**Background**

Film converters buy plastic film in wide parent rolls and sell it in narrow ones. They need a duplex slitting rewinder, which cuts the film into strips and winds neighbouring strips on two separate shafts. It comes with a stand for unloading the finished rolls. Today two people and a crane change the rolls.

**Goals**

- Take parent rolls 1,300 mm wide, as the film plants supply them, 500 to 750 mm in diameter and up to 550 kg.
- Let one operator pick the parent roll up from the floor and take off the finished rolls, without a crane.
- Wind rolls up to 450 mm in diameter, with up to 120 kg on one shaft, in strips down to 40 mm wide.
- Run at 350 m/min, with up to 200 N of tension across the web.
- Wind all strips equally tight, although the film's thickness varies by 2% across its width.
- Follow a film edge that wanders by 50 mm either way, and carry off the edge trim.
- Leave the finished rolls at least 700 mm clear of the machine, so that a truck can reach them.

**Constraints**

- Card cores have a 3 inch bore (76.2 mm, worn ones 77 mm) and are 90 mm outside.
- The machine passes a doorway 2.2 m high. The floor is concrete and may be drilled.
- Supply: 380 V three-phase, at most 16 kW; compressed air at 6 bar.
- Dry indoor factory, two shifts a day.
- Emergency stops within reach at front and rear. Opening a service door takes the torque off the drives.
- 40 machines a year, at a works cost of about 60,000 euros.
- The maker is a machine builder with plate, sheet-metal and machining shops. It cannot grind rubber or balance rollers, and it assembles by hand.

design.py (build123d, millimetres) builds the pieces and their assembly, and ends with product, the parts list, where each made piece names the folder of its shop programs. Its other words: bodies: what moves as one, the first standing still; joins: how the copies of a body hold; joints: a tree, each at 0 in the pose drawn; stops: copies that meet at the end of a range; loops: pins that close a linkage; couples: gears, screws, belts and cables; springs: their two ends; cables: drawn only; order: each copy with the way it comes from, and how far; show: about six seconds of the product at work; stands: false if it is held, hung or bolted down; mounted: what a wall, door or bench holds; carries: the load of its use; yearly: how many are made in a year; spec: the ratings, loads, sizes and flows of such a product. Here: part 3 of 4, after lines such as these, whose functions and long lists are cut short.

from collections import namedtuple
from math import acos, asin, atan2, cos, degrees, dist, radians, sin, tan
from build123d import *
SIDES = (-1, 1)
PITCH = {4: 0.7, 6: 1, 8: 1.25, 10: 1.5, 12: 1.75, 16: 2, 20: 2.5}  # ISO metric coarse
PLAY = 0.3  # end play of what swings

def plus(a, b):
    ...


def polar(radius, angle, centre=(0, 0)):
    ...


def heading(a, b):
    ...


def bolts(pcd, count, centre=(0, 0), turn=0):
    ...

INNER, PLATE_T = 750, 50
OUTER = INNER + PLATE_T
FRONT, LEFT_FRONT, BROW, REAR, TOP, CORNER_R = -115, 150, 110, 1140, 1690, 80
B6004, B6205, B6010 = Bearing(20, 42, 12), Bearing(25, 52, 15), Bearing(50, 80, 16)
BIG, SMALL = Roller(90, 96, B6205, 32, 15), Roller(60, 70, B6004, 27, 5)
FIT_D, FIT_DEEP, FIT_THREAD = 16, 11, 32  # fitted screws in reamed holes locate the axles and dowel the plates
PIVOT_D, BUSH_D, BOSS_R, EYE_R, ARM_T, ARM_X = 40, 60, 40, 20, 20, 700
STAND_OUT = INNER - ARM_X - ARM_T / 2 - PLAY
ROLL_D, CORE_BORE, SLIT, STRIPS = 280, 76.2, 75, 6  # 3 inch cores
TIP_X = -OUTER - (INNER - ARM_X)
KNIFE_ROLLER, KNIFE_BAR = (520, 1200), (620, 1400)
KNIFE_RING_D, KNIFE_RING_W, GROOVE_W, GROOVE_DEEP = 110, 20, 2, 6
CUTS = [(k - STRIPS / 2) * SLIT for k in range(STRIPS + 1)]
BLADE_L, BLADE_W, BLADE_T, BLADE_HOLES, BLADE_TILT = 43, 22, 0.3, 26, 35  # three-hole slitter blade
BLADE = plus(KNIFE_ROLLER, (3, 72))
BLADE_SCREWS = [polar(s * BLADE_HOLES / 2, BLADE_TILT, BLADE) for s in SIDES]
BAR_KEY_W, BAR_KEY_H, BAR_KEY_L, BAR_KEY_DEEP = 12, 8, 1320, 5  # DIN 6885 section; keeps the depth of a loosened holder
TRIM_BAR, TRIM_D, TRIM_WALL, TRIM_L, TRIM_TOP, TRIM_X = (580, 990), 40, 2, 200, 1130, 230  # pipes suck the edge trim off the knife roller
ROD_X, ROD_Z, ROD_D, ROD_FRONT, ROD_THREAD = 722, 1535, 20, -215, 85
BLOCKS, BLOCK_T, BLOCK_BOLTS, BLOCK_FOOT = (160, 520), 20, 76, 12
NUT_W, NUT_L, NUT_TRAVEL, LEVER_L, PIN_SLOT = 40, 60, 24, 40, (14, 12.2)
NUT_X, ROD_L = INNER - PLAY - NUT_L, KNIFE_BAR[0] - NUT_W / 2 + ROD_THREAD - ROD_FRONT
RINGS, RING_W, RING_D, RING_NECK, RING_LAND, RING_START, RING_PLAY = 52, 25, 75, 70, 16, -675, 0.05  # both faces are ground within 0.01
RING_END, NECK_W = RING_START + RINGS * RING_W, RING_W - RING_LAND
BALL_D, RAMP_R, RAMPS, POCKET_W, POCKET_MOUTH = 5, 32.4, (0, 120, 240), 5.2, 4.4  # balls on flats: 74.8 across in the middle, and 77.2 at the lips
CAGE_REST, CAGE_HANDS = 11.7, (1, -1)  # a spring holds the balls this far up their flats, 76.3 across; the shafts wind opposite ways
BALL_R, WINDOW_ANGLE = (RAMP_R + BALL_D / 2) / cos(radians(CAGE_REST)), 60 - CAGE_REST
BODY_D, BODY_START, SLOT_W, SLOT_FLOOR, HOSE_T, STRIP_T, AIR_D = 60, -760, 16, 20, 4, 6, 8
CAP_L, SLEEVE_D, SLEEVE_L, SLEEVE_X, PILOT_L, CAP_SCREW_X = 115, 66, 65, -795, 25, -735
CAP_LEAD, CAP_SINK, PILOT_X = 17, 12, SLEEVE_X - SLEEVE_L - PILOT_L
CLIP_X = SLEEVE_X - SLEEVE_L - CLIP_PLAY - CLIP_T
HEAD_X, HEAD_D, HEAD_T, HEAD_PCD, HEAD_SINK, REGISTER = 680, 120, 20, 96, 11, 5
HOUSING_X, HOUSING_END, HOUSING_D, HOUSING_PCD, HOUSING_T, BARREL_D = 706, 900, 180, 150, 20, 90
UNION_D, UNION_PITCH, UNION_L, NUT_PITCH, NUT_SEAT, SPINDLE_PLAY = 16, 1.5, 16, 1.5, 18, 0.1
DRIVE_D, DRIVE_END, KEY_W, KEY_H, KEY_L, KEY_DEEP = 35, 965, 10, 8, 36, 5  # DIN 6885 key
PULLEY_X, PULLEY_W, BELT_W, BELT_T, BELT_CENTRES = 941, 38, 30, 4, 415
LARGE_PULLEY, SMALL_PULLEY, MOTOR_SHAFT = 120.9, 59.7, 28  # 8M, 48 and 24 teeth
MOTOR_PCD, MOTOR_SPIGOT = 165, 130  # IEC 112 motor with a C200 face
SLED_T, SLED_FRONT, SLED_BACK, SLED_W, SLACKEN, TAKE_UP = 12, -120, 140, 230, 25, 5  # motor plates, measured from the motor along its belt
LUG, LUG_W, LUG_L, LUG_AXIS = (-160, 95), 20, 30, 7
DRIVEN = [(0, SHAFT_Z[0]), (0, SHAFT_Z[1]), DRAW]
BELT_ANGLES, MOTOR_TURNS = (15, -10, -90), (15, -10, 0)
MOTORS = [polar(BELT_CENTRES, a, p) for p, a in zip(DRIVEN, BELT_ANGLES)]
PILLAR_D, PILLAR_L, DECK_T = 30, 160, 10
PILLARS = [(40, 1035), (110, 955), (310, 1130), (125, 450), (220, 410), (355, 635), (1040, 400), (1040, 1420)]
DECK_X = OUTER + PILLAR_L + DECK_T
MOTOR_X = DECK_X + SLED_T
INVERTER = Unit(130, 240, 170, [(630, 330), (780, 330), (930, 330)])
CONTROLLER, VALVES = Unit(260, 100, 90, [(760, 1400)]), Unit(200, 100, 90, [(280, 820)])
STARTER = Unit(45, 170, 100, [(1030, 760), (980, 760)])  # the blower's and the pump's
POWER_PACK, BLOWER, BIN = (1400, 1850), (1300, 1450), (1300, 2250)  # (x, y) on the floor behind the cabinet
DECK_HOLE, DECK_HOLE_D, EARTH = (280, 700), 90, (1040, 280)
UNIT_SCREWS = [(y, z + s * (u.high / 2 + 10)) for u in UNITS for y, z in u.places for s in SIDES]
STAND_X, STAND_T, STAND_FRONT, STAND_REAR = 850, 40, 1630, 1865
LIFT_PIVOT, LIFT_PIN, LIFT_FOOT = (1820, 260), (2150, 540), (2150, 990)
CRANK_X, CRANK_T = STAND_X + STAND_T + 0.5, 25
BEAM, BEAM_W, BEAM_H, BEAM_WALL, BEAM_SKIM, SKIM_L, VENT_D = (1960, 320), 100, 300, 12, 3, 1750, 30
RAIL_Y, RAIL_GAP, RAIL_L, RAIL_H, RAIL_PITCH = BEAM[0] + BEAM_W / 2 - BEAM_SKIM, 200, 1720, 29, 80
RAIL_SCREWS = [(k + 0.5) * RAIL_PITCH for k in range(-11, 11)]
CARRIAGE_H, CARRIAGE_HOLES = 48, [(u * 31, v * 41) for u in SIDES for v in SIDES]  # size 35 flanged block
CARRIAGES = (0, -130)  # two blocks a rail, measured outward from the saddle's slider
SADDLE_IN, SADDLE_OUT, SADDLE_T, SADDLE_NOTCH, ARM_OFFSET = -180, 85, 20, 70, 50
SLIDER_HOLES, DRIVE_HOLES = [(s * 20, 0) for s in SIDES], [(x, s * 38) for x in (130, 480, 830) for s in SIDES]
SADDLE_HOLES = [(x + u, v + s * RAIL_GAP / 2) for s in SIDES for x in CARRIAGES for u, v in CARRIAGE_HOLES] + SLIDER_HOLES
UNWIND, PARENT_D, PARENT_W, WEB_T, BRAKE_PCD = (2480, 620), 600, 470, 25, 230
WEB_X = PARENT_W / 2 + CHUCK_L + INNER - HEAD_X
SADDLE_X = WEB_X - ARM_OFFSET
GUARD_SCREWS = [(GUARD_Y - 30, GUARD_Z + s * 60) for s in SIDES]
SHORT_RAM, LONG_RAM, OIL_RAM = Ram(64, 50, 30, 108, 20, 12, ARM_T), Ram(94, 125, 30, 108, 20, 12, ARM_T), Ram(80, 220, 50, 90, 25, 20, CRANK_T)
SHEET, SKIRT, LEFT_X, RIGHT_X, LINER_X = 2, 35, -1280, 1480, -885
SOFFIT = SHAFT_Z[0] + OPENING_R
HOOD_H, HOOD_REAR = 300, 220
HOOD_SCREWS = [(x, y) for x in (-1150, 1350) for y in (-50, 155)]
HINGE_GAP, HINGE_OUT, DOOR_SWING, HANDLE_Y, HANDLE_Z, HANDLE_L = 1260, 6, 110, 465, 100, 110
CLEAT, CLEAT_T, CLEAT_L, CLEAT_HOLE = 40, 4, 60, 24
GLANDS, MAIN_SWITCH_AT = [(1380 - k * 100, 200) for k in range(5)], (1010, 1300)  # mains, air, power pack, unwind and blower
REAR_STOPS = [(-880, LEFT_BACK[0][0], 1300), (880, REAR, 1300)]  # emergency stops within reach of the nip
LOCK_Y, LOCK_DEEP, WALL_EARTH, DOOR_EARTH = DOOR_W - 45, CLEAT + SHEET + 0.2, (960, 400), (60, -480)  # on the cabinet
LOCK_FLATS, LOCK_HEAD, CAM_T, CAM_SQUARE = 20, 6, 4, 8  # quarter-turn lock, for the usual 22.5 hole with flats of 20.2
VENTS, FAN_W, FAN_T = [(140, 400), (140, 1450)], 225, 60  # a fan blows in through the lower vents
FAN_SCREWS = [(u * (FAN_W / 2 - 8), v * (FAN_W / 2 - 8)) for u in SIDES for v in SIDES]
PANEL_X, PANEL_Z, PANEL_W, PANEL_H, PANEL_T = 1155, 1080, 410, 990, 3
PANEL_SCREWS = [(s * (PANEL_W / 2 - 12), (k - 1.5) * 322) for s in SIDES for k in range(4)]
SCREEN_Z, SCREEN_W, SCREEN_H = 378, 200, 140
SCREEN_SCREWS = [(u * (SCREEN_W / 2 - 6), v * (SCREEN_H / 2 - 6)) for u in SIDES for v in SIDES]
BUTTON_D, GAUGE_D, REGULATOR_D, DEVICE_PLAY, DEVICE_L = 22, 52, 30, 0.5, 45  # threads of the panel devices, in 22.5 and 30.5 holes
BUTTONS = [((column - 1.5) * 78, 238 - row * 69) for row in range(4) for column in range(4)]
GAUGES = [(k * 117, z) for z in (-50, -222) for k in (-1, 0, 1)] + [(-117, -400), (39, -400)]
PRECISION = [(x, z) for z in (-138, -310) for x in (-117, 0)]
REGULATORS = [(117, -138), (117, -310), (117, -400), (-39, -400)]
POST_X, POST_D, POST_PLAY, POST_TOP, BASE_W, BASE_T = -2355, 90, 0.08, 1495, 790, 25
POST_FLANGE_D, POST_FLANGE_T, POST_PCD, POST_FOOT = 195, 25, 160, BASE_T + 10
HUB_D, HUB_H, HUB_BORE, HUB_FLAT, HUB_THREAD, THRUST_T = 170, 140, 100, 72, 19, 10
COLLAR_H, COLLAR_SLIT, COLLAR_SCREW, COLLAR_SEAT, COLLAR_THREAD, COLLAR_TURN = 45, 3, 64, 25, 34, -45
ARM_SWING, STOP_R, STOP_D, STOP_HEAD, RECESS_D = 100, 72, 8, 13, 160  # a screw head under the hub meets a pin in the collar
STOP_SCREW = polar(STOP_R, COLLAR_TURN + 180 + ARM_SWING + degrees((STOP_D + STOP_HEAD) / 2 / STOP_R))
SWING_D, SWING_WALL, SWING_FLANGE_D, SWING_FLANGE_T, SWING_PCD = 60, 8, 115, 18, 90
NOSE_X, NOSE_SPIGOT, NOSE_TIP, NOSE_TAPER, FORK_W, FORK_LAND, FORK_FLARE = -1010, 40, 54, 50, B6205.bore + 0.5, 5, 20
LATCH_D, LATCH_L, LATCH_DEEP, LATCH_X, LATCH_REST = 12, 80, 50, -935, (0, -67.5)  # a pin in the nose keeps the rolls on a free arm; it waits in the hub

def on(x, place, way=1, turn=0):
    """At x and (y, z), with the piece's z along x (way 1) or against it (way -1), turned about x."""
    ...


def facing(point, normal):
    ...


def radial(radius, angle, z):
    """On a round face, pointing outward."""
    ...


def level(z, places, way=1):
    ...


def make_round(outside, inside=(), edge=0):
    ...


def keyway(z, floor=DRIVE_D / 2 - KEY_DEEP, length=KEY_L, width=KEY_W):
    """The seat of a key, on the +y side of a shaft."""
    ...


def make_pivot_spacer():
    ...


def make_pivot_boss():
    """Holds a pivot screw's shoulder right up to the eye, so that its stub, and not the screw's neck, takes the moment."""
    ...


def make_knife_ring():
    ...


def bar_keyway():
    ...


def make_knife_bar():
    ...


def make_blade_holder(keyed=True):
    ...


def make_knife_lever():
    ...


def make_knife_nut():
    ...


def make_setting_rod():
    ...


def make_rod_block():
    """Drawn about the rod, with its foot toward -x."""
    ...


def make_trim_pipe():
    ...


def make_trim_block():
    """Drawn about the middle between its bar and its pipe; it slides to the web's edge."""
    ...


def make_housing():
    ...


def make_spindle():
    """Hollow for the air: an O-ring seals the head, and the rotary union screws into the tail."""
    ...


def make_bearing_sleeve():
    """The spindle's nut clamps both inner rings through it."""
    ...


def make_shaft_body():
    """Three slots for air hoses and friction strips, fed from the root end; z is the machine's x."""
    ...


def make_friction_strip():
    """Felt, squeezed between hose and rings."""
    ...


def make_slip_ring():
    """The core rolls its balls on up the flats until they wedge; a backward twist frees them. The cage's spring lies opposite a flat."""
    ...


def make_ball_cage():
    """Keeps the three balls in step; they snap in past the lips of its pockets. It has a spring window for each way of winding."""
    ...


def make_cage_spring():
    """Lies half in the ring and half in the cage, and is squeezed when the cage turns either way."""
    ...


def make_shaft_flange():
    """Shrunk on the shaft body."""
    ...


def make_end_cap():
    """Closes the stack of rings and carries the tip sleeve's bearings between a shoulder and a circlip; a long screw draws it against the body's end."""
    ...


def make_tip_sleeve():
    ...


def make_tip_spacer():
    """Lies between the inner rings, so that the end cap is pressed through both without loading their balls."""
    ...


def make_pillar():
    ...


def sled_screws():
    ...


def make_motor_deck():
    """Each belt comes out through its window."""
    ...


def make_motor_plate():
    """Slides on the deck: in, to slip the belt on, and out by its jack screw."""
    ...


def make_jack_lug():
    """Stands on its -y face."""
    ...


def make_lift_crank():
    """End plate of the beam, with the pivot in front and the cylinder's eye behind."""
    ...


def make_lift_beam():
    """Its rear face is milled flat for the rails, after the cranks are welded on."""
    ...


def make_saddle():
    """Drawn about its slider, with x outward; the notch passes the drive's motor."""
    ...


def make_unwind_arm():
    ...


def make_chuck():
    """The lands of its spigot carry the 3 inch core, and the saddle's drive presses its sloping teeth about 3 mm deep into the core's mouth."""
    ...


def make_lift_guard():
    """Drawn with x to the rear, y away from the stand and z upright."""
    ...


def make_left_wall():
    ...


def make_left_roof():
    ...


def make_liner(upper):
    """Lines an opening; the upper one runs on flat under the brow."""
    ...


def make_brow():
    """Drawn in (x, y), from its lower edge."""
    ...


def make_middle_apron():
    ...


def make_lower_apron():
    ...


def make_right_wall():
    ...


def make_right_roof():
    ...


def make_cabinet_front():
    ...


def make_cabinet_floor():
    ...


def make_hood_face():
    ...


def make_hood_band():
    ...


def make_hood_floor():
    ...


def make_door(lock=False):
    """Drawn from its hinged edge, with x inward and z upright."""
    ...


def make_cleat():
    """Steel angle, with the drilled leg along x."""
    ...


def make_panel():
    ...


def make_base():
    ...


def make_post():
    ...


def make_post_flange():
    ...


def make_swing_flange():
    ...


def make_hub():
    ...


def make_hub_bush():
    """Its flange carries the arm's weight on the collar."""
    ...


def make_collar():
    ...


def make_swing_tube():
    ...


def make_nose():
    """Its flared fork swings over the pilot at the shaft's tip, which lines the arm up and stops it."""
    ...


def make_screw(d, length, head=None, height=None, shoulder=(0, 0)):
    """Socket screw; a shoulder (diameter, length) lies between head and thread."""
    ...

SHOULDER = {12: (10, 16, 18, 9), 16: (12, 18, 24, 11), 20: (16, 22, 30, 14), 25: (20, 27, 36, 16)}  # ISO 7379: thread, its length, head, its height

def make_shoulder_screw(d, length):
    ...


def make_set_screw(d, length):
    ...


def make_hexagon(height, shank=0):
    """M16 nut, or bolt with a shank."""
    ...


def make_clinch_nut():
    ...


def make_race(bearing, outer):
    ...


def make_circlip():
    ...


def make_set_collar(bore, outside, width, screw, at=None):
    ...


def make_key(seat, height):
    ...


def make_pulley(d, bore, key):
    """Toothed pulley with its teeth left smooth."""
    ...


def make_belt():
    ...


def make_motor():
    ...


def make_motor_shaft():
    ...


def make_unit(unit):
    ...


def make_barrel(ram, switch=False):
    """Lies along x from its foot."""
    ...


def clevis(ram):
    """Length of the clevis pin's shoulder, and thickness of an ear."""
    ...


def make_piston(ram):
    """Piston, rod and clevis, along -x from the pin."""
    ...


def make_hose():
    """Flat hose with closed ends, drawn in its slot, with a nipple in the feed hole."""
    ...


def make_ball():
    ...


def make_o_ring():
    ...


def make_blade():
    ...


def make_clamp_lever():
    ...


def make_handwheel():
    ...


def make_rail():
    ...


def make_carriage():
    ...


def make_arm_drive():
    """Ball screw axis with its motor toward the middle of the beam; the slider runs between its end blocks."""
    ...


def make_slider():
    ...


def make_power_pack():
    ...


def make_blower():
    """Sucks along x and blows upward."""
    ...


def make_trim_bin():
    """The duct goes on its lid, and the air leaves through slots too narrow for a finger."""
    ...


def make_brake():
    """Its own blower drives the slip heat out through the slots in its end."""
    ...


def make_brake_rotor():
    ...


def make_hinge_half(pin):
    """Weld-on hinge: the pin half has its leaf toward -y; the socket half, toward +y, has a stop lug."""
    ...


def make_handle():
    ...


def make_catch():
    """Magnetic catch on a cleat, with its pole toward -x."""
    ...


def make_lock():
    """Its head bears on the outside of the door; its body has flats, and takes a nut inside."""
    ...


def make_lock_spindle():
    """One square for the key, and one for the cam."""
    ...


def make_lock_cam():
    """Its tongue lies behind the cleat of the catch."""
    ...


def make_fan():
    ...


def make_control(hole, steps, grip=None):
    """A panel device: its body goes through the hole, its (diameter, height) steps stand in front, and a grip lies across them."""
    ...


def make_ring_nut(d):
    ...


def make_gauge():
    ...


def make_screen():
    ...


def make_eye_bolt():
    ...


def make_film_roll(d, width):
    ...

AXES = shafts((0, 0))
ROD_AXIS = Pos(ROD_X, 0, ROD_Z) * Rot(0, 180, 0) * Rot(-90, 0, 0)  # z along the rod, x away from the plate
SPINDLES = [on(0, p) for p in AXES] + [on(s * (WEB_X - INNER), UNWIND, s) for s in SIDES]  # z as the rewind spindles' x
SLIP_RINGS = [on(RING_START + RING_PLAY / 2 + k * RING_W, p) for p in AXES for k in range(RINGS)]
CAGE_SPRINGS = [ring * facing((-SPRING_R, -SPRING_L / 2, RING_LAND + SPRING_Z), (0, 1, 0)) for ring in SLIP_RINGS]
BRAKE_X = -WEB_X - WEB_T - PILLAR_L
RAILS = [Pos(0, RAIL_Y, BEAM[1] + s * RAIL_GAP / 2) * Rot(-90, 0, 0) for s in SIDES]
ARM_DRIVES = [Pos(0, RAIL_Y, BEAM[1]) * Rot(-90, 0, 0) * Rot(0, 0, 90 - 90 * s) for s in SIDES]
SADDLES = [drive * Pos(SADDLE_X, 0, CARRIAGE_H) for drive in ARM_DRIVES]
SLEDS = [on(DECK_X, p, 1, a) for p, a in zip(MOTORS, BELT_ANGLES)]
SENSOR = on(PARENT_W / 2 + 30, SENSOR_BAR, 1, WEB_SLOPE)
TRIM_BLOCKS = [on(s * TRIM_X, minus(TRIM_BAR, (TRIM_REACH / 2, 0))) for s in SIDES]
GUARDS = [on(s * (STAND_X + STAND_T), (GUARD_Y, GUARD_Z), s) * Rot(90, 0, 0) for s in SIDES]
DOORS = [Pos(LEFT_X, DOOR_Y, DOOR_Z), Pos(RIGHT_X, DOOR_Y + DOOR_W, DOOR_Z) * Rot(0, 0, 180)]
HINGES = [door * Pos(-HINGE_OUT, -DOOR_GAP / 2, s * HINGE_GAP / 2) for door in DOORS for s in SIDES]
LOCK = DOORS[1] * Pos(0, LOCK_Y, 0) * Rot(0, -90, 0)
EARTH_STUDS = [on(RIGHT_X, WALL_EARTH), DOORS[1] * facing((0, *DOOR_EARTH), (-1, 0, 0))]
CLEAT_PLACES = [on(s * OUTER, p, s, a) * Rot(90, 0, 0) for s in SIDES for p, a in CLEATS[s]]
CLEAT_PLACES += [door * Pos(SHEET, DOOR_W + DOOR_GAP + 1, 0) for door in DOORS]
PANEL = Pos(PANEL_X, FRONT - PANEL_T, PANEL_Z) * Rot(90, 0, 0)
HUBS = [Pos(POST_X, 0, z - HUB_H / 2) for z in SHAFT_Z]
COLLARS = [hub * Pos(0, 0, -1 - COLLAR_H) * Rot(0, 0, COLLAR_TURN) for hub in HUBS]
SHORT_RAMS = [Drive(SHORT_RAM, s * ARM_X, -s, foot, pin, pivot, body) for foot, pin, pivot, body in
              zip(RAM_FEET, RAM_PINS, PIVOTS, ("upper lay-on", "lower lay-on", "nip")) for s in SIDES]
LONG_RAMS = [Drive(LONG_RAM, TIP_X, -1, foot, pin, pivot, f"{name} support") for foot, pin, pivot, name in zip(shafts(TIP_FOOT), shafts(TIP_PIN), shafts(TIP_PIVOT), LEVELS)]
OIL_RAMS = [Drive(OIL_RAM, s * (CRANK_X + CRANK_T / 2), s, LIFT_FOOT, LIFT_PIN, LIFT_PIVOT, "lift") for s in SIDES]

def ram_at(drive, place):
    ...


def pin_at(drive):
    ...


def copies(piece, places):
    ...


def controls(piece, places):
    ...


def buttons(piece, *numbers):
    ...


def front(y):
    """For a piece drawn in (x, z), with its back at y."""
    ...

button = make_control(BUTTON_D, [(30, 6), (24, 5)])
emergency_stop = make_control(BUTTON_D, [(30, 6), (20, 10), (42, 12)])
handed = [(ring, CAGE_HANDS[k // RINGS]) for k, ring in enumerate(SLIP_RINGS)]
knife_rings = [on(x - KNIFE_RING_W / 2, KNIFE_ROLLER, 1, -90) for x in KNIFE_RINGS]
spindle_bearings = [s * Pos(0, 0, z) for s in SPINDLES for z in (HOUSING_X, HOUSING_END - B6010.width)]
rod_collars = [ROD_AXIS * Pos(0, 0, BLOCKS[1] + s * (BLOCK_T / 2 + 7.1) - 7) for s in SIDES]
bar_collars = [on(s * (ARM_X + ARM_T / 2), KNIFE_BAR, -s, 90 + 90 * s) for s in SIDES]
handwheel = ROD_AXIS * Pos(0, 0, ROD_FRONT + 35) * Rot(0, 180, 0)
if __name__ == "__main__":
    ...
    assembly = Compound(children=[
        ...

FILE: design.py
        *copies(make_barrel(SHORT_RAM), [ram_at(d, d.foot) for d in SHORT_RAMS]),  # Roller cylinder
        *copies(make_piston(SHORT_RAM), [ram_at(d, d.pin) for d in SHORT_RAMS]),  # Roller piston
        *copies(make_barrel(LONG_RAM, True), [ram_at(d, d.foot) for d in LONG_RAMS]),  # Support cylinder
        *copies(make_piston(LONG_RAM), [ram_at(d, d.pin) for d in LONG_RAMS]),  # Support piston

        *copies(make_shoulder_screw(12, 30), map(pin_at, SHORT_RAMS + LONG_RAMS)),  # Clevis screw
        *copies(make_pivot_spacer(), [on(d.x - d.way * (ARM_T / 2 + PLAY), d.foot, -d.way) for d in SHORT_RAMS]),  # Pivot spacer
        *copies(make_pivot_boss(), [on(-OUTER - STAND_OUT, p) for d in LONG_RAMS for p in (d.foot, d.pivot)]),  # Pivot boss
        *copies(make_shoulder_screw(20, 60), [on(d.x + d.way * ARM_T / 2, d.foot, d.way) for d in SHORT_RAMS + LONG_RAMS] + [on(TIP_X - ARM_T / 2, d.pivot, -1) for d in LONG_RAMS]),  # Pivot screw

        *copies(make_knife_ring(), knife_rings),  # Knife ring
        *copies(make_set_screw(4, 8), [ring * radial(BIG.tube / 2 + 8, 0, (KNIFE_RING_W - GROOVE_W) / 4) for ring in knife_rings]),  # Knife ring screw
        on(0, KNIFE_BAR, 1, -90) * make_knife_bar(),  # Knife bar-1
        on(0, KNIFE_BAR, 1, -90) * make_key(bar_keyway(), BAR_KEY_H),  # Bar key-1
        *copies(make_blade_holder(), [on(x + BLADE_T / 2, KNIFE_BAR) for x in CUTS]),  # Blade holder
        *copies(make_blade(), [on(x, BLADE, 1, BLADE_TILT) for x in CUTS]),  # Blade
        *copies(make_screw(4, 8, 7.6, 2.2), [on(x - BLADE_T / 2, p, -1) for x in CUTS for p in BLADE_SCREWS]),  # Blade screw
        *copies(make_clamp_lever(), [Pos(x + (BLADE_T + ARM_T) / 2, KNIFE_BAR[0], KNIFE_BAR[1] + PIVOT_D / 2 + LEVER_L) * Rot(0, 0, a) for x, a in zip(CUTS, (80, 130, -50, 120, 130, 85, -40))]),  # Holder lever
        *copies(make_set_collar(PIVOT_D, 63, 18, 10), bar_collars),  # Bar collar
        on(NUT_X - PLAY - ARM_T, KNIFE_BAR) * make_knife_lever(),  # Knife lever-1
        *copies(make_set_screw(10, 16), [c * radial(PIVOT_D / 2 + 16, 90, 9) for c in bar_collars] + [on(NUT_X - PLAY - ARM_T, KNIFE_BAR) * radial(PIVOT_D / 2 + 16, 0, ARM_T / 2)]),  # Bar set screw
        on(NUT_X, (KNIFE_BAR[0], ROD_Z)) * make_knife_nut(),  # Knife nut-1
        on(NUT_X - 25, (KNIFE_BAR[0], ROD_Z), -1) * make_shoulder_screw(12, 25),  # Lever pin-1
        ROD_AXIS * Pos(0, 0, ROD_FRONT) * make_setting_rod(),  # Setting rod-1
        ROD_AXIS * Pos(0, 0, KNIFE_BAR[0] + NUT_W / 2 + NUT_TRAVEL) * make_hexagon(19.6),  # Stop nut-1
        *copies(make_rod_block(), [ROD_AXIS * Pos(0, 0, y - BLOCK_T / 2) for y in BLOCKS]),  # Rod block
        *copies(make_screw(8, 25), [on(INNER - BLOCK_FOOT, (y, ROD_Z + s * BLOCK_BOLTS / 2), -1) for y in BLOCKS for s in SIDES]),  # Block screw
        *copies(make_set_collar(ROD_D, 32, 14, 6), rod_collars),  # Rod collar
        handwheel * make_handwheel(),  # Handwheel-1
        *copies(make_set_screw(6, 8), [c * radial(ROD_D / 2 + 7.97, 90, z) for c, z in zip([*rod_collars, handwheel], (7, 7, 11))]),  # Rod set screw
        on(ROD_X - ROD_D / 2 - LEVER_L + 0.03, (BLOCKS[0], ROD_Z), -1, 120) * make_clamp_lever(),  # Rod lock-1
        *copies(make_trim_block(), TRIM_BLOCKS),  # Trim block
        *copies(make_trim_pipe(), [Pos(s * TRIM_X, KNIFE_ROLLER[0], TRIM_TOP - TRIM_L / 2) for s in SIDES]),  # Trim pipe
        *copies(make_clamp_lever(), [p * radial(BIG.bearing.bore / 2 + LEVER_L, a, 0) for p, a in ((SENSOR * Pos(0, 0, 15), -90), *((on(s * TRIM_X, TRIM_BAR), 0) for s in SIDES))]),  # Slide lever
        Pos(*BLOWER) * make_blower(),  # Trim blower-1
        Pos(*BIN) * make_trim_bin(),  # Trim bin-1

        *copies(make_housing(), [s * Pos(0, 0, HOUSING_X) for s in SPINDLES]),  # Spindle housing
        *copies(make_screw(12, 40), [s * p for s in SPINDLES for p in level(INNER - HOUSING_T, bolts(HOUSING_PCD, 4), -1)]),  # Housing screw
        *copies(make_spindle(), [s * Pos(0, 0, HEAD_X) for s in SPINDLES]),  # Spindle
        *copies(make_race(B6010, True), spindle_bearings),  # Spindle bearing outer
        *copies(make_race(B6010, False), spindle_bearings),  # Spindle bearing inner
        *copies(make_bearing_sleeve(), [s * Pos(0, 0, HOUSING_X + B6010.width) for s in SPINDLES]),  # Bearing sleeve
        *copies(make_round([(59, 3), (70, 11)], [(B6010.bore, 14)]), [s * Pos(0, 0, HOUSING_END) for s in SPINDLES]),  # Spindle nut
        *copies(make_screw(10, 25), [s * p for s in SPINDLES for p in level(HEAD_X - HEAD_T + HEAD_SINK, bolts(HEAD_PCD, 4), -1)]),  # Head screw
        *copies(make_o_ring(), [on(HEAD_X + REGISTER + 0.8, p) for p in AXES]),  # O-ring
        *copies(make_shaft_body(), [on(0, p) for p in AXES]),  # Shaft body
        *copies(make_shaft_flange(), [on(HEAD_X, p, -1) for p in AXES]),  # Shaft flange
        *copies(make_hose(), [on(0, p, 1, a) for p in AXES for a in (0, 120, 240)]),  # Air hose
        *copies(make_friction_strip(), [on(0, p) * radial(SLOT_FLOOR + HOSE_T, a, (RING_START + RING_END) / 2) for p in AXES for a in (0, 120, 240)]),  # Friction strip
        *copies(make_slip_ring(), SLIP_RINGS),  # Slip ring
        *copies(make_ball_cage(), [ring * Pos(0, 0, RING_LAND + 0.05) * Rot(0, 0, 180 - s * WINDOW_ANGLE) for ring, s in handed]),  # Ball cage
        *copies(make_cage_spring(), CAGE_SPRINGS),  # Cage spring
        *copies(make_ball(), [ring * radial(BALL_R, a + s * CAGE_REST, RING_LAND + POCKET_W / 2) for ring, s in handed for a in RAMPS]),  # Grip ball
        *copies(make_end_cap(), [on(RING_START, p, -1, 180) for p in AXES]),  # End cap
        *copies(make_set_screw(6, 6), [on(CAP_SCREW_X, p, -1, 180) * radial(BODY_D / 2 + 6, 0, 0) for p in AXES]),  # Cap set screw
        *copies(make_screw(10, 130), [on(PILOT_X + CAP_SINK, p, -1) for p in AXES]),  # Cap screw
        *copies(make_tip_sleeve(), [on(SLEEVE_X, p, -1) for p in AXES]),  # Tip sleeve
        *copies(make_tip_spacer(), [on(SLEEVE_X - B6205.width, p, -1) for p in AXES]),  # Tip spacer
        *copies(make_circlip(), [on(CLIP_X, p) for p in AXES]),  # Tip circlip
        *copies(make_film_roll(ROLL_D, SLIT), [on(CUTS[k], AXES[j]) for j in range(2) for k in range(j, STRIPS, 2)]),  # Film roll
        *copies(make_round([(UNION_D, 12), (24, 12), (20, 30)], [(6, 54)]), [on(DRIVE_END - 12, p) for p in AXES]),  # Union rotor
        *copies(make_round([(42, 55)], [(20.2, 30), (6, 25)]), [on(DRIVE_END + 12.2, p) for p in AXES]),  # Rotary union

        *copies(make_key(keyway(0), KEY_H), [on(PULLEY_X, p) for p in DRIVEN] + [SPINDLES[2] * Pos(0, 0, PULLEY_X)]),  # Key
        *copies(make_pulley(LARGE_PULLEY, DRIVE_D, KEY_W), [on(PULLEY_X, p) for p in DRIVEN]),  # Large pulley
        *copies(make_pulley(SMALL_PULLEY, MOTOR_SHAFT, 8), [on(PULLEY_X, p) for p in MOTORS]),  # Small pulley
        *copies(make_set_screw(8, 10), [on(PULLEY_X, p) * radial(d / 2 + 3 + 10, 90, 0) for d, places in ((DRIVE_D, DRIVEN), (MOTOR_SHAFT, MOTORS)) for p in places]),  # Pulley screw
        *copies(make_belt(), [on(PULLEY_X, p, 1, a) for p, a in zip(DRIVEN, BELT_ANGLES)]),  # Belt
        *copies(make_motor(), [on(MOTOR_X, p, 1, a) for p, a in zip(MOTORS, MOTOR_TURNS)]),  # Motor
        *copies(make_motor_shaft(), [on(MOTOR_X, p) for p in MOTORS]),  # Motor shaft
        *copies(make_screw(10, 30), [sled * p for sled in SLEDS for p in level(0, bolts(MOTOR_PCD, 4), -1)]),  # Motor screw
        *copies(make_motor_plate(), SLEDS),  # Motor plate
        *copies(make_screw(10, 25), [on(MOTOR_X, p) for p in sled_screws()]),  # Motor plate screw
        *copies(make_jack_lug(), [sled * Pos(*LUG, LUG_W / 2) * Rot(90, 0, 0) for sled in SLEDS]),  # Jack lug
        *copies(make_set_screw(8, 60), [sled * facing((SLED_FRONT - 60, LUG[1], LUG_AXIS), (-1, 0, 0)) for sled in SLEDS]),  # Belt jack screw
        on(DECK_X - DECK_T, (0, 0)) * make_motor_deck(),  # Motor deck-1
        *copies(make_pillar(), [on(OUTER, p) for p in PILLARS] + [on(BRAKE_X, p) for p in bolts(BRAKE_PCD, 3, UNWIND)]),  # Pillar
        *copies(make_screw(12, 70), [on(INNER, p, -1) for p in PILLARS]),  # Pillar screw
        *copies(make_screw(12, 30), [on(DECK_X, p) for p in PILLARS] + [on(BRAKE_X - 10, p, -1) for p in bolts(BRAKE_PCD, 3, UNWIND)]),  # Deck screw
        *copies(make_unit(INVERTER), [on(DECK_X, p) for p in INVERTER.places]),  # Inverter
        on(DECK_X, CONTROLLER.places[0]) * make_unit(CONTROLLER),  # Controller-1
        on(DECK_X, VALVES.places[0]) * make_unit(VALVES),  # Valve block-1
        on(DECK_X, STARTER.places[0]) * make_unit(STARTER),  # Blower starter-1
        on(DECK_X, STARTER.places[1]) * make_unit(STARTER),  # Pump starter-1
        Pos(*POWER_PACK) * make_power_pack(),  # Power pack-1
        *copies(make_screw(6, 12), [on(DECK_X + 3, p) for p in UNIT_SCREWS]),  # Unit screw
        *copies(make_screw(6, 12), [on(x, EARTH) for x in (DECK_X, OUTER)]),  # Earth screw

        on(0, BEAM) * make_lift_beam(),  # Lift beam-1
        *copies(make_lift_crank(), [on(x, (0, 0)) for x in (-CRANK_X - CRANK_T, CRANK_X)]),  # Lift crank
        *copies(make_shoulder_screw(25, 30), [on(s * (STAND_X + STAND_T + 30), p, s) for s in SIDES for p in (LIFT_PIVOT, LIFT_FOOT)]),  # Lift screw
        *copies(make_barrel(OIL_RAM), [ram_at(d, d.foot) for d in OIL_RAMS]),  # Lift cylinder
        *copies(make_piston(OIL_RAM), [ram_at(d, d.pin) for d in OIL_RAMS]),  # Lift piston
        *copies(make_shoulder_screw(20, 40), map(pin_at, OIL_RAMS)),  # Lift clevis screw
        *copies(make_lift_guard(), GUARDS),  # Lift guard
        *copies(make_screw(8, 16), [on(s * (STAND_X + STAND_T + SHEET), p, s) for s in SIDES for p in GUARD_SCREWS]),  # Guard screw
        *copies(make_rail(), RAILS),  # Rail
        *copies(make_screw(8, 25), [rail * Pos(x, 0, RAIL_H - 12) for rail in RAILS for x in RAIL_SCREWS]),  # Rail screw
        *copies(make_carriage(), [rail * Pos(s * (SADDLE_X + x), 0) for s in SIDES for rail in RAILS for x in CARRIAGES]),  # Carriage
        *copies(make_saddle(), SADDLES),  # Saddle

        *copies(make_screw(10, 35), [saddle * p for saddle in SADDLES for p in level(SADDLE_T, SADDLE_HOLES)]),  # Saddle screw
        *copies(make_arm_drive(), ARM_DRIVES),  # Arm drive
        *copies(make_slider(), [drive * Pos(SADDLE_X, 0) for drive in ARM_DRIVES]),  # Arm slider
        *copies(make_screw(6, 12), [drive * p for drive in ARM_DRIVES for p in level(4, DRIVE_HOLES)]),  # Drive screw
        *copies(make_unwind_arm(), [on(x, (0, 0)) for x in (-WEB_X - WEB_T, WEB_X)]),  # Unwind arm
        *copies(make_chuck(), [s * Pos(0, 0, HEAD_X + REGISTER) * Rot(180, 0, 0) for s in SPINDLES[2:]]),  # Chuck
        on(BRAKE_X, UNWIND, -1) * make_brake(),  # Brake-1
        SPINDLES[2] * Pos(0, 0, HOUSING_END + NUT_SEAT) * make_brake_rotor(),  # Brake rotor-1
        *copies(make_screw(12, 45), [on(-WEB_X, p) for p in bolts(BRAKE_PCD, 3, UNWIND)]),  # Brake screw
        on(-PARENT_W / 2, UNWIND) * make_film_roll(PARENT_D, PARENT_W),  # Parent roll-1

        on(LEFT_X, (0, 0)) * make_left_wall(),  # Left wall-1
        on(LEFT_X + SHEET, (0, 0)) * make_left_roof(),  # Left roof-1
        on(LEFT_X + SHEET, AXES[0]) * make_liner(True),  # Upper liner-1
        on(LEFT_X + SHEET, AXES[1]) * make_liner(False),  # Lower liner-1
        Pos(0, 0, SOFFIT) * make_brow(),  # Brow-1
        front(LEFT_FRONT + SHEET) * make_middle_apron(),  # Middle apron-1
        front(LEFT_FRONT + SHEET) * make_lower_apron(),  # Lower apron-1
        on(RIGHT_X - SHEET, (0, 0)) * make_right_wall(),  # Right wall-1
        on(OUTER, (0, 0)) * make_right_roof(),  # Right roof-1
        front(FRONT + SHEET) * make_cabinet_front(),  # Cabinet front-1
        Pos(0, 0, SKIRT) * make_cabinet_floor(),  # Cabinet floor-1

        *copies(make_cleat(), CLEAT_PLACES),  # Cleat
        *copies(make_screw(8, 16), [cleat * facing((CLEAT_HOLE, CLEAT_T, 0), (0, 1, 0)) for cleat in CLEAT_PLACES]),  # Cleat screw
        *copies(make_catch(), [cleat * Pos(CLEAT_HOLE, 0, 0) * Rot(90, 0, 0) for cleat in CLEAT_PLACES[-2:]]),  # Catch
        *copies(make_hood_face(), [front(FRONT + SHEET), front(HOOD_REAR)]),  # Hood face
        front(HOOD_REAR - SHEET) * make_hood_band(),  # Hood band-1
        Pos(0, 0, TOP) * make_hood_floor(),  # Hood floor-1
        *copies(make_clinch_nut(), level(TOP + SHEET, HOOD_SCREWS) + [PANEL * p for p in level(-PANEL_T - SHEET, PANEL_SCREWS, -1)]),  # Clinch nut
        *copies(make_clinch_nut(), [stud * Pos(0, 0, -SHEET) * Rot(180, 0, 0) for stud in EARTH_STUDS]),  # Clinch nut
        *copies(make_screw(6, 16, 10.5, 3.3), EARTH_STUDS),  # Earth stud
        *copies(make_screw(6, 12, 10.5, 3.3), level(TOP - SHEET, HOOD_SCREWS, -1) + [PANEL * Pos(*p) for p in PANEL_SCREWS]),  # Cover screw
        DOORS[0] * make_door(),  # Door-1
        DOORS[1] * make_door(True),  # Cabinet door-1
        LOCK * make_lock(),  # Door lock-1
        LOCK * make_lock_spindle(),  # Lock spindle-1
        LOCK * make_lock_cam(),  # Lock cam-1
        LOCK * level(-LOCK_DEEP - CAM_T, [(0, 0)], -1)[0] * make_screw(6, 12, 10.5, 3.3),  # Cam screw-1
        *copies(make_hinge_half(True), HINGES),  # Hinge pin
        *copies(make_hinge_half(False), HINGES),  # Hinge socket
        *copies(make_handle(), [door * Pos(0, HANDLE_Y, HANDLE_Z) * Rot(0, -90, 0) for door in DOORS]),  # Handle
        *copies(make_screw(6, 12), [door * facing((SHEET, HANDLE_Y, HANDLE_Z + s * HANDLE_L / 2), (1, 0, 0)) for door in DOORS for s in SIDES]),  # Handle screw
        on(RIGHT_X, MAIN_SWITCH_AT) * make_control(BUTTON_D, [(64, 12), (40, 8)], (52, 12, 16)),  # Main switch-1
        *copies(make_round([(REGULATOR_D, 15), (42, 8), (38, 24)], [(18, 47)]), [facing((x, REAR - 15, z), (0, 1, 0)) for x, z in GLANDS]),  # Cable gland
        on(RIGHT_X - SHEET, VENTS[0], -1) * make_fan(),  # Fan-1
        *copies(make_screw(6, 12, 10.5, 3.3), [on(RIGHT_X, plus(VENTS[0], p)) for p in FAN_SCREWS]),  # Fan screw

        PANEL * Pos(0, 0, -PANEL_T) * make_panel(),  # Panel-1
        PANEL * Pos(0, SCREEN_Z) * make_screen(),  # Touch screen-1
        *buttons(button, 0),  # Stop button
        *buttons(button, 1),  # Start button
        *buttons(button, 2, 6, 9),  # Jog button
        *buttons(button, 3),  # Alarm button
        *buttons(button, 8),  # Reset button
        *buttons(emergency_stop, 5),  # Emergency stop
        *copies(emergency_stop, [facing(p, (0, 1, 0)) for p in REAR_STOPS]),  # Emergency stop
        *buttons(make_control(BUTTON_D, [(30, 6), (24, 4)], (26, 7, 14)), 4, 7, 11, 12, 13, 15),  # Selector
        *buttons(make_control(BUTTON_D, [(32, 5), (22, 18)]), 10, 14),  # Setting knob
        *controls(make_gauge(), GAUGES),  # Gauge
        *controls(make_control(REGULATOR_D, [(38, 5), (34, 22)]), PRECISION),  # Precision regulator
        *controls(make_control(REGULATOR_D, [(42, 8), (28, 30)]), REGULATORS),  # Regulator
        *copies(make_ring_nut(BUTTON_D), [PANEL * p for p in level(-PANEL_T, BUTTONS, -1)] + [on(RIGHT_X - SHEET, MAIN_SWITCH_AT, -1), LOCK * Pos(0, 0, -SHEET) * Rot(180, 0, 0)]),  # Button nut
        *copies(make_ring_nut(BUTTON_D), [facing((x, y - SHEET, z), (0, -1, 0)) for x, y, z in REAR_STOPS]),  # Button nut
        *copies(make_ring_nut(GAUGE_D), [PANEL * p for p in level(-PANEL_T, GAUGES, -1)]),  # Gauge nut
        *copies(make_ring_nut(REGULATOR_D), [PANEL * p for p in level(-PANEL_T, PRECISION + REGULATORS, -1)] + [facing((x, REAR - SHEET, z), (0, -1, 0)) for x, z in GLANDS]),  # Regulator nut
        *copies(make_screw(4, 8, 7.6, 2.2), [PANEL * Pos(0, SCREEN_Z) * p for p in level(-PANEL_T, SCREEN_SCREWS, -1)]),  # Screen screw

        Pos(POST_X, 0, 0) * make_base(),  # Base-1
        Pos(POST_X, 0, POST_FOOT) * make_post(),  # Post-1
        Pos(POST_X, 0, BASE_T) * make_post_flange(),  # Post flange-1
        *copies(make_screw(12, 45), level(BASE_T + POST_FLANGE_T, bolts(POST_PCD, 6, (POST_X, 0)))),  # Post screw
        Pos(POST_X, 0, POST_TOP) * Rot(0, 0, 90) * make_eye_bolt(),  # Eye bolt-1
        *copies(make_collar(), COLLARS),  # Collar
        *copies(make_screw(12, 55), [c * facing((COLLAR_SCREW, -COLLAR_SEAT, COLLAR_H / 2), (0, -1, 0)) for c in COLLARS]),  # Collar screw
        *copies(make_round([(STOP_D, 20)]), [c * Pos(-STOP_R, 0, COLLAR_H - 12) for c in COLLARS]),  # Stop pin
        *copies(make_hub(), HUBS),  # Hub
        *copies(make_hub_bush(), [hub * Pos(0, 0, -1) for hub in HUBS]),  # Hub bush
        *copies(make_screw(8, 16), [hub * level(THRUST_T - 1, [STOP_SCREW], -1)[0] for hub in HUBS]),  # Stop screw
        *copies(make_swing_flange(), [on(POST_X + HUB_FLAT, p) for p in AXES]),  # Swing flange
        *copies(make_screw(10, 35), [on(POST_X + HUB_FLAT + SWING_FLANGE_T, p) for axis in AXES for p in bolts(SWING_PCD, 4, axis)]),  # Swing screw
        *copies(make_swing_tube(), [on(NOSE_X, p, -1) for p in AXES]),  # Swing tube
        *copies(make_nose(), [on(NOSE_X - NOSE_SPIGOT, p) for p in AXES]),  # Nose
        *copies(make_round([(LATCH_D, LATCH_L)]), [hub * Pos(*LATCH_REST, HUB_H - LATCH_DEEP) for hub in HUBS]),  # Latch pin
    ])


# ---- The product

def batch(k, size, *names):
    """The k-th set of so many copies, of each of these pieces."""
    return [f"{name}-{k * size + i + 1}" for name in names for i in range(size)]


def one(k, *names):
    return batch(k, 1, *names)


def put(names, way=None, travel=60):
    return {"put": names, "from": way, "travel": travel} if way else {"put": names}


def group(name, steps, way=None, travel=60):
    return [{"group": name, "steps": steps}, put(["@" + name], way, travel)]


def pair(k, names, travel=60, way=1, size=1):
    """The left and right copies of the k-th pair, from their own sides (way 1) or from the middle (-1)."""
    return [put(batch(2 * k + j, size, *names), [s * way, 0, 0], travel) for j, s in enumerate(SIDES)]


def toward(angle):
    return [0, *polar(1, angle)]


def joined(kind, names, hosts):
    """Joins the copies to their hosts, in equal shares."""
    return [[name, hosts[k * len(hosts) // len(names)], kind] for k, name in enumerate(names)]


def hinge(name, parent, place, x=0, **more):
    return {"name": name, "type": "hinge", "on": parent, "moves": name, "at": [x, *place], "axis": [1, 0, 0], **more}


def swing(drive, length):
    """How far the arm turns until its cylinder has this length."""
    a, b = dist(drive.pivot, drive.pin), dist(drive.pivot, drive.foot)
    now = (heading(drive.pivot, drive.pin) - heading(drive.pivot, drive.foot) + 180) % 360 - 180
    then = degrees(acos((a * a + b * b - length * length) / (2 * a * b)))
    return round((then if now > 0 else -then) - now, 2)


def made(material, finish, *names, folder=None):
    return {name: {"folder": folder or name.lower().replace(" ", "_").replace("-", ""), "material": material, "finish": finish} for name in names}


def bought(what, finish, *names, **more):
    return {name: {"bought": what, "finish": finish, **more} for name in names}


def thread(male, d, start, end, pitch=None):
    return {"male": male, "d": d, "pitch": pitch or PITCH[d], "from": list(start), "to": list(end)}


def shoulder_screw(d, length, *names):
    size, run = SHOULDER[d][:2]
    return bought(f"shoulder screw ISO 7379 {d} x {length}", BLACK, *names, material="steel", threads=[thread(True, size, (0, 0, -length), (0, 0, -length - run))])


def device(what, finish, name, d=BUTTON_D):
    return bought(what, finish, name, threads=[thread(True, d, (0, 0, 0), (0, 0, -DEVICE_L), 1.5)])


def ring_nut(name, d):
    return bought(f"ring nut M{d} x 1.5", "black plastic", name, threads=[thread(False, d, (0, 0, 0), (0, 0, 6), 1.5)])


def cylinder(what, ram, barrel, piston, finish):
    shoulder, ear = clevis(ram)
    far = ram.arm / 2 + PLAY + ear
    return {**bought(what, finish, barrel, material="aluminium"),
            **bought(what, "chrome", piston, material="steel", threads=[thread(False, SHOULDER[ram.pin][0], (0, 0, far - shoulder), (0, 0, -far))])}


S235, S355, C45, DC01, ALU = "mild steel S235", "structural steel S355", "steel C45", "steel DC01", "aluminium 6061-T6"
WHITE, ORANGE, BLACK, BRIGHT, DARK = "#ecebf0 paint", "#f08c00 paint", "blackened steel", "chrome", "#26262b paint"
LEFT, RIGHT, FORE, AFT, DOWN, UP = [-1, 0, 0], [1, 0, 0], [0, -1, 0], [0, 1, 0], [0, 0, -1], [0, 0, 1]
DEVICES = {"Stop button": 1, "Start button": 1, "Jog button": 3, "Alarm button": 1, "Reset button": 1, "Emergency stop": 1, "Selector": 6, "Setting knob": 2,
           "Gauge": len(GAUGES), "Precision regulator": len(PRECISION), "Regulator": len(REGULATORS), "Touch screen": 1}
DEVICE_COPIES = [copy for name, count in DEVICES.items() for copy in batch(0, count, name)]

pieces = {
    **made(S235, WHITE, "Left foot", "Right foot", "Left plate", "Right plate", "Unwind stand", "Lift crank", "Lift beam", "Saddle", "Unwind arm", "Cleat", "Motor deck",
           "Motor plate", "Jack lug"),
    **made(DC01, WHITE, "Left wall", "Left roof", "Upper liner", "Lower liner", "Brow", "Middle apron", "Lower apron", "Right wall", "Right roof",
           "Cabinet front", "Cabinet floor", "Hood face", "Hood band", "Hood floor", "Door", "Cabinet door", "Lift guard"),
    **made(S235, ORANGE, "Tie tube", "Tie flange"),
    **made(S235, DARK, "Base"),
    **made(S235, BLACK, "Lay-on arm", "Nip arm", "Tip support", "Knife lever", "Guide spacer", "Nip spacer", "Lay-on spacer", "Pivot spacer", "Tip spacer", "Collar", "Bearing sleeve"),
    **made(C45, BLACK, "Spindle housing", "Knife ring", "Pillar", "Support stop", "Pivot boss"),
    **made(C45, "steel", "Guide axle"),
    **made(C45, BRIGHT, "Nip axle", "Lay-on axle", "Pivot shaft", "Knife bar", "Setting rod", "Shaft flange", "End cap", "Tip sleeve", "Chuck", "Hub"),
    **made("alloy steel 42CrMo4", BRIGHT, "Shaft body", "Spindle"),
    **made("case-hardening steel 16MnCr5", BRIGHT, "Slip ring"),
    **made(S355, BRIGHT, "Steel tube", "Draw shaft", "Draw tube", "Draw stub", "Post", "Post flange", "Swing flange", "Swing tube", "Nose"),
    **made(ALU, "aluminium", "Guide tube", "Lay-on tube", "Trim pipe", "Trim block"),
    **made(ALU, "#f0c000 paint", "Finger bar"),
    **made(ALU, "black anodised aluminium", "Roller end", "Lay-on end", "Blade holder", "Rod block"),
    **made("aluminium 5052-H32", "#1b1a24 paint", "Panel"),
    **made("phosphor bronze", "bronze", "Hub bush", "Knife nut"),
    **made("acetal (POM)", "black plastic", "Pivot bush", "Ball cage"),
    **made("felt", "grey felt", "Friction strip"),
    **made("spring steel", "steel", "Cage spring"),
    **made("rubber NBR", "#7a563e rubber", "Guide cover", folder="roller_cover"),  # cork-filled rubber
    **made("rubber NBR", "#24282a rubber", "Nip cover", folder="roller_cover"),
    **made("rubber NBR", "#3a3a46 rubber", "Lay-on cover"),
    **{name: {"bought": size, "finish": BLACK} for size, names in {
        "ISO4762 M6x12": ["Unit screw", "Earth screw", "Handle screw", "Drive screw"], "ISO4762 M6x25": ["Axle clamp screw"], "ISO4762 M6x35": ["Finger bar screw"],
        "ISO4762 M8x16": ["Guard screw", "Cleat screw", "Stop screw"], "ISO4762 M8x25": ["Block screw", "Rail screw"],
        "ISO4762 M10x25": ["Tie screw", "Head screw", "Motor plate screw"], "ISO4762 M10x30": ["Motor screw"], "ISO4762 M10x35": ["Saddle screw", "Swing screw"],
        "ISO4762 M10x130": ["Cap screw"], "ISO4762 M12x30": ["Deck screw"], "ISO4762 M12x40": ["Housing screw"], "ISO4762 M12x45": ["Brake screw", "Post screw"],
        "ISO4762 M12x55": ["Collar screw"], "ISO4762 M12x70": ["Pillar screw"], "ISO4762 M16x45": ["Bearing screw"], "ISO4762 M16x80": ["Support stop screw"],
        "ISO10642 M12x50": ["Foot screw"], "ISO4017 M16x70": ["Jack screw"], "ISO7380 M4x8": ["Blade screw", "Screen screw"], "ISO4026 M4x8": ["Knife ring screw"],
        "ISO4026 M6x6": ["Cap set screw"], "ISO4026 M6x8": ["Rod set screw"], "ISO4026 M8x8": ["Bearing set screw"], "ISO4026 M8x10": ["Pulley screw"],
        "ISO4026 M8x60": ["Belt jack screw"], "ISO4026 M10x16": ["Arm set screw", "Bar set screw"]}.items() for name in names},
    **bought("ISO4017 M16x70", "zinc steel", "Levelling screw"),
    **bought("ISO4032 M16", "zinc steel", "Lock nut"),
    **bought("ISO7040 M16", "zinc steel", "Stop nut"),
    **bought("ISO7380 M6x12", "zinc steel", "Cover screw", "Fan screw", "Cam screw"),
    **bought("CLINCH M6", "zinc steel", "Clinch nut"),
    **bought("ORING 17x2", "black rubber", "O-ring"),
    **bought("BEARING 6205", "steel", "Roller bearing outer", "Roller bearing inner"),
    **bought("BEARING 6004", "steel", "Lay-on bearing outer", "Lay-on bearing inner"),
    **bought("ball bearing 6010, 50 x 80 x 16", "steel", "Spindle bearing outer", "Spindle bearing inner", material="steel"),
    **bought("flange bearing unit UCF211", DARK, "Flange bearing", material="steel"),
    **bought("flange bearing unit UCF211", "steel", "Flange bearing ring", material="steel", threads=[thread(False, 8, (0, 27.5, 49), (0, 34.5, 49))]),
    **bought("self-locking nut GUK M50 x 1.5", BLACK, "Spindle nut", material="steel", threads=[thread(False, 50, (0, 0, 0), (0, 0, 14), NUT_PITCH)]),
    **bought("circlip DIN 471 25 x 1.2", BLACK, "Tip circlip", material="spring steel", flexible=True),
    **bought("key DIN 6885 A 10 x 8 x 36", "steel", "Key", material="steel"),
    **bought("key steel DIN 6880 12 x 8 x 1320", "steel", "Bar key", material="steel"),
    **shoulder_screw(12, 30, "Clevis screw"), **shoulder_screw(12, 25, "Lever pin"), **shoulder_screw(20, 60, "Pivot screw"),
    **shoulder_screw(20, 40, "Lift clevis screw"), **shoulder_screw(25, 30, "Lift screw"), **shoulder_screw(FIT_D, 60, "Axle screw"),
    **cylinder("air cylinder 50 x 50 with clevis", SHORT_RAM, "Roller cylinder", "Roller piston", "aluminium"),
    **cylinder("air cylinder 80 x 125 with clevis, pilot check valves and 24 V end switch", LONG_RAM, "Support cylinder", "Support piston", "aluminium"),
    **cylinder("double-acting hydraulic cylinder 63 x 220 with clevis and pilot check valve", OIL_RAM, "Lift cylinder", "Lift piston", DARK),
    **bought("three-hole slitter blade 43 x 22 x 0.3", "steel", "Blade", material="hardened steel"),
    **bought("clamp lever M10 x 40", "black plastic", "Holder lever", "Rod lock", "Slide lever", material="steel", threads=[thread(True, 10, (0, 0, 0), (0, 0, -LEVER_L))]),
    **bought("set collar DIN 705 40", BLACK, "Bar collar", material="steel", threads=[thread(False, 10, (0, 20, 9), (0, 31.5, 9))]),

    **bought("set collar DIN 705 20", BLACK, "Rod collar", material="steel", threads=[thread(False, 6, (0, 10, 7), (0, 16, 7))]),
    **bought("handwheel 144 with folding handle", "black plastic", "Handwheel", material="bakelite", threads=[thread(False, 6, (0, 10, 11), (0, 22, 11))]),
    **bought("flat air hose 16 x 4 with nipple", "black rubber", "Air hose", material="rubber"),
    **bought("BALL 5", "steel", "Grip ball"),
    **bought("rotary air union M16 x 1.5", "brass", "Rotary union", material="brass"),
    **bought("rotary air union M16 x 1.5", "steel", "Union rotor", material="steel", threads=[thread(True, UNION_D, (0, 0, 12), (0, 0, 0), UNION_PITCH)]),
    **bought("timing pulley 48-8M-30", BLACK, "Large pulley", material="steel", threads=[thread(False, 8, (0, 21, 0), (0, LARGE_PULLEY / 2, 0))]),
    **bought("timing pulley 24-8M-30", BLACK, "Small pulley", material="steel", threads=[thread(False, 8, (0, 17.5, 0), (0, SMALL_PULLEY / 2, 0))]),
    **bought("timing belt 1120-8M-30", "black rubber", "Belt", material="rubber"),
    **bought("motor IEC 112 with encoder, 380 V 4 kW 1450 rpm", "#3c5a78 paint", "Motor", grams=33000, threads=[thread(False, 10, (*p, 0), (*p, 20)) for p in bolts(MOTOR_PCD, 4)]),
    **bought("motor IEC 112 with encoder, 380 V 4 kW 1450 rpm", "steel", "Motor shaft", material="steel"),
    **bought("inverter 380 V 4 kW with safe torque off", "dark grey plastic", "Inverter", grams=3000),
    **bought("PLC with fused 24 V supply, safety relay, load cell input, and drivers for brake and arms", "grey plastic", "Controller", grams=1500),
    **bought("valve island 24 V with filter and two proportional valves", "aluminium", "Valve block", grams=2500),
    **bought("hydraulic power pack 380 V 0.75 kW with relief and 4/3 valve", DARK, "Power pack", grams=20000),
    **bought("trim blower 380 V 1.5 kW", "#3c5a78 paint", "Trim blower", grams=30000),
    **bought("motor starter 380 V with 24 V contactor and 2.5 to 4 A overload relay", "grey plastic", "Blower starter", grams=600),
    **bought("motor starter 380 V with 24 V contactor and 1.6 to 2.5 A overload relay", "grey plastic", "Pump starter", grams=600),
    **bought("vented trim bin 90 l with lid and 100 mm inlet", "grey plastic", "Trim bin", material="HDPE"),
    **bought("flange load cell 500 N for a 25 mm axle, 10 V", "aluminium", "Load cell", material="steel", threads=[thread(False, 12, (0, 0, FIT_DEEP), (0, 0, FIT_THREAD))]),
    **bought("ultrasonic web edge sensor 24 V with bar clamp", "black plastic", "Edge sensor", material="aluminium", threads=[thread(False, 10, (0, -12.5, 15), (0, -25, 15))]),
    **bought("ball screw axis 600 mm 2500 N with servo 24 V 100 W and brake", "aluminium", "Arm drive", grams=6000),
    **bought("ball screw axis 600 mm 2500 N with servo 24 V 100 W and brake", "steel", "Arm slider", material="steel",
             threads=[thread(False, 10, (*p, CARRIAGE_H), (*p, CARRIAGE_H - 20)) for p in SLIDER_HOLES]),
    **bought("ISO7380 M6x16", "brass", "Earth stud"),
    **bought("quarter-turn cabinet lock for a square key", "chrome", "Door lock", material="zinc", threads=[thread(True, BUTTON_D, (0, 0, 0), (0, 0, -CLEAT - SHEET), 1.5)]),
    **bought("quarter-turn cabinet lock for a square key", "chrome", "Lock spindle", material="zinc", threads=[thread(False, 6, (0, 0, -LOCK_DEEP - CAM_T), (0, 0, 14 - LOCK_DEEP - CAM_T))]),
    **bought("cam for a quarter-turn lock, 8 mm square", "zinc steel", "Lock cam", material="steel"),
    **bought("linear guide size 35", "steel", "Rail", material="steel"),
    **bought("linear guide size 35", "steel", "Carriage", material="steel", threads=[thread(False, 10, (*p, CARRIAGE_H), (*p, CARRIAGE_H - 20)) for p in CARRIAGE_HOLES]),
    **bought("magnetic powder brake 24 V 100 Nm, force-cooled for 1.7 kW of slip, with thermal switch", "#e0a010 paint", "Brake", "Brake rotor", material="steel"),
    **bought("weld-on hinge 60 with stop", WHITE, "Hinge pin", "Hinge socket", material="steel"),
    **bought("bow handle 110", "black plastic", "Handle", threads=[thread(False, 6, (s * HANDLE_L / 2, 0, 0), (s * HANDLE_L / 2, 0, 12)) for s in SIDES]),
    **bought("magnetic catch with coded safety switch 24 V", "black plastic", "Catch", threads=[thread(False, 8, (0, 0, 0), (0, 0, 16))]),
    **bought("filter fan 225, 24 V 40 W", "black plastic", "Fan", grams=1500, threads=[thread(False, 6, (*p, 0), (*p, 14)) for p in FAN_SCREWS]),
    **device("main switch 380 V 32 A with circuit breaker", "#c0281e plastic", "Main switch"),
    **bought("cable gland for 18 mm cable", "grey plastic", "Cable gland", threads=[thread(True, REGULATOR_D, (0, 0, 15), (0, 0, 0), 1.5)]),

    **bought("touch screen 7 inch 24 V", "#c9cacd plastic", "Touch screen", threads=[thread(False, 4, (*p, 0), (*p, 6)) for p in SCREEN_SCREWS]),
    **device("red push button 22 mm", "#d81e28 plastic", "Stop button"),
    **device("green push button 22 mm", "#2aa890 plastic", "Start button"),
    **device("grey push button 22 mm", "#77777d plastic", "Jog button"),
    **device("yellow push button 22 mm", "#f0d428 plastic", "Alarm button"),
    **device("blue push button 22 mm", "#1e90d8 plastic", "Reset button"),
    **device("emergency stop 22 mm", "#e0304a plastic", "Emergency stop"),
    **device("selector switch 22 mm", "#484c58 plastic", "Selector"),
    **device("potentiometer 22 mm", "aluminium", "Setting knob"),
    **device("panel pressure gauge 60, 10 bar", "#e8e8ec plastic", "Gauge", GAUGE_D),
    **device("precision air regulator", "aluminium", "Precision regulator", REGULATOR_D),
    **device("air regulator", "#8c2622 plastic", "Regulator", REGULATOR_D),
    **ring_nut("Button nut", BUTTON_D), **ring_nut("Gauge nut", GAUGE_D), **ring_nut("Regulator nut", REGULATOR_D),
    **bought("ISO2338 8x20", "steel", "Stop pin"),
    **bought("parallel pin ISO 2338 12 x 80", "steel", "Latch pin", material="steel"),
    **bought("eye bolt DIN 580 M16", "zinc steel", "Eye bolt", material="steel", threads=[thread(True, 16, (0, 0, 0), (0, 0, -27))]),
    **bought("slit film on a 3 inch core", "#f3ebe0 plastic", "Film roll", prop=True, material="PP"),
    **bought("parent roll on a 3 inch core", "#f3ebe0 plastic", "Parent roll", prop=True, material="PP"),
}
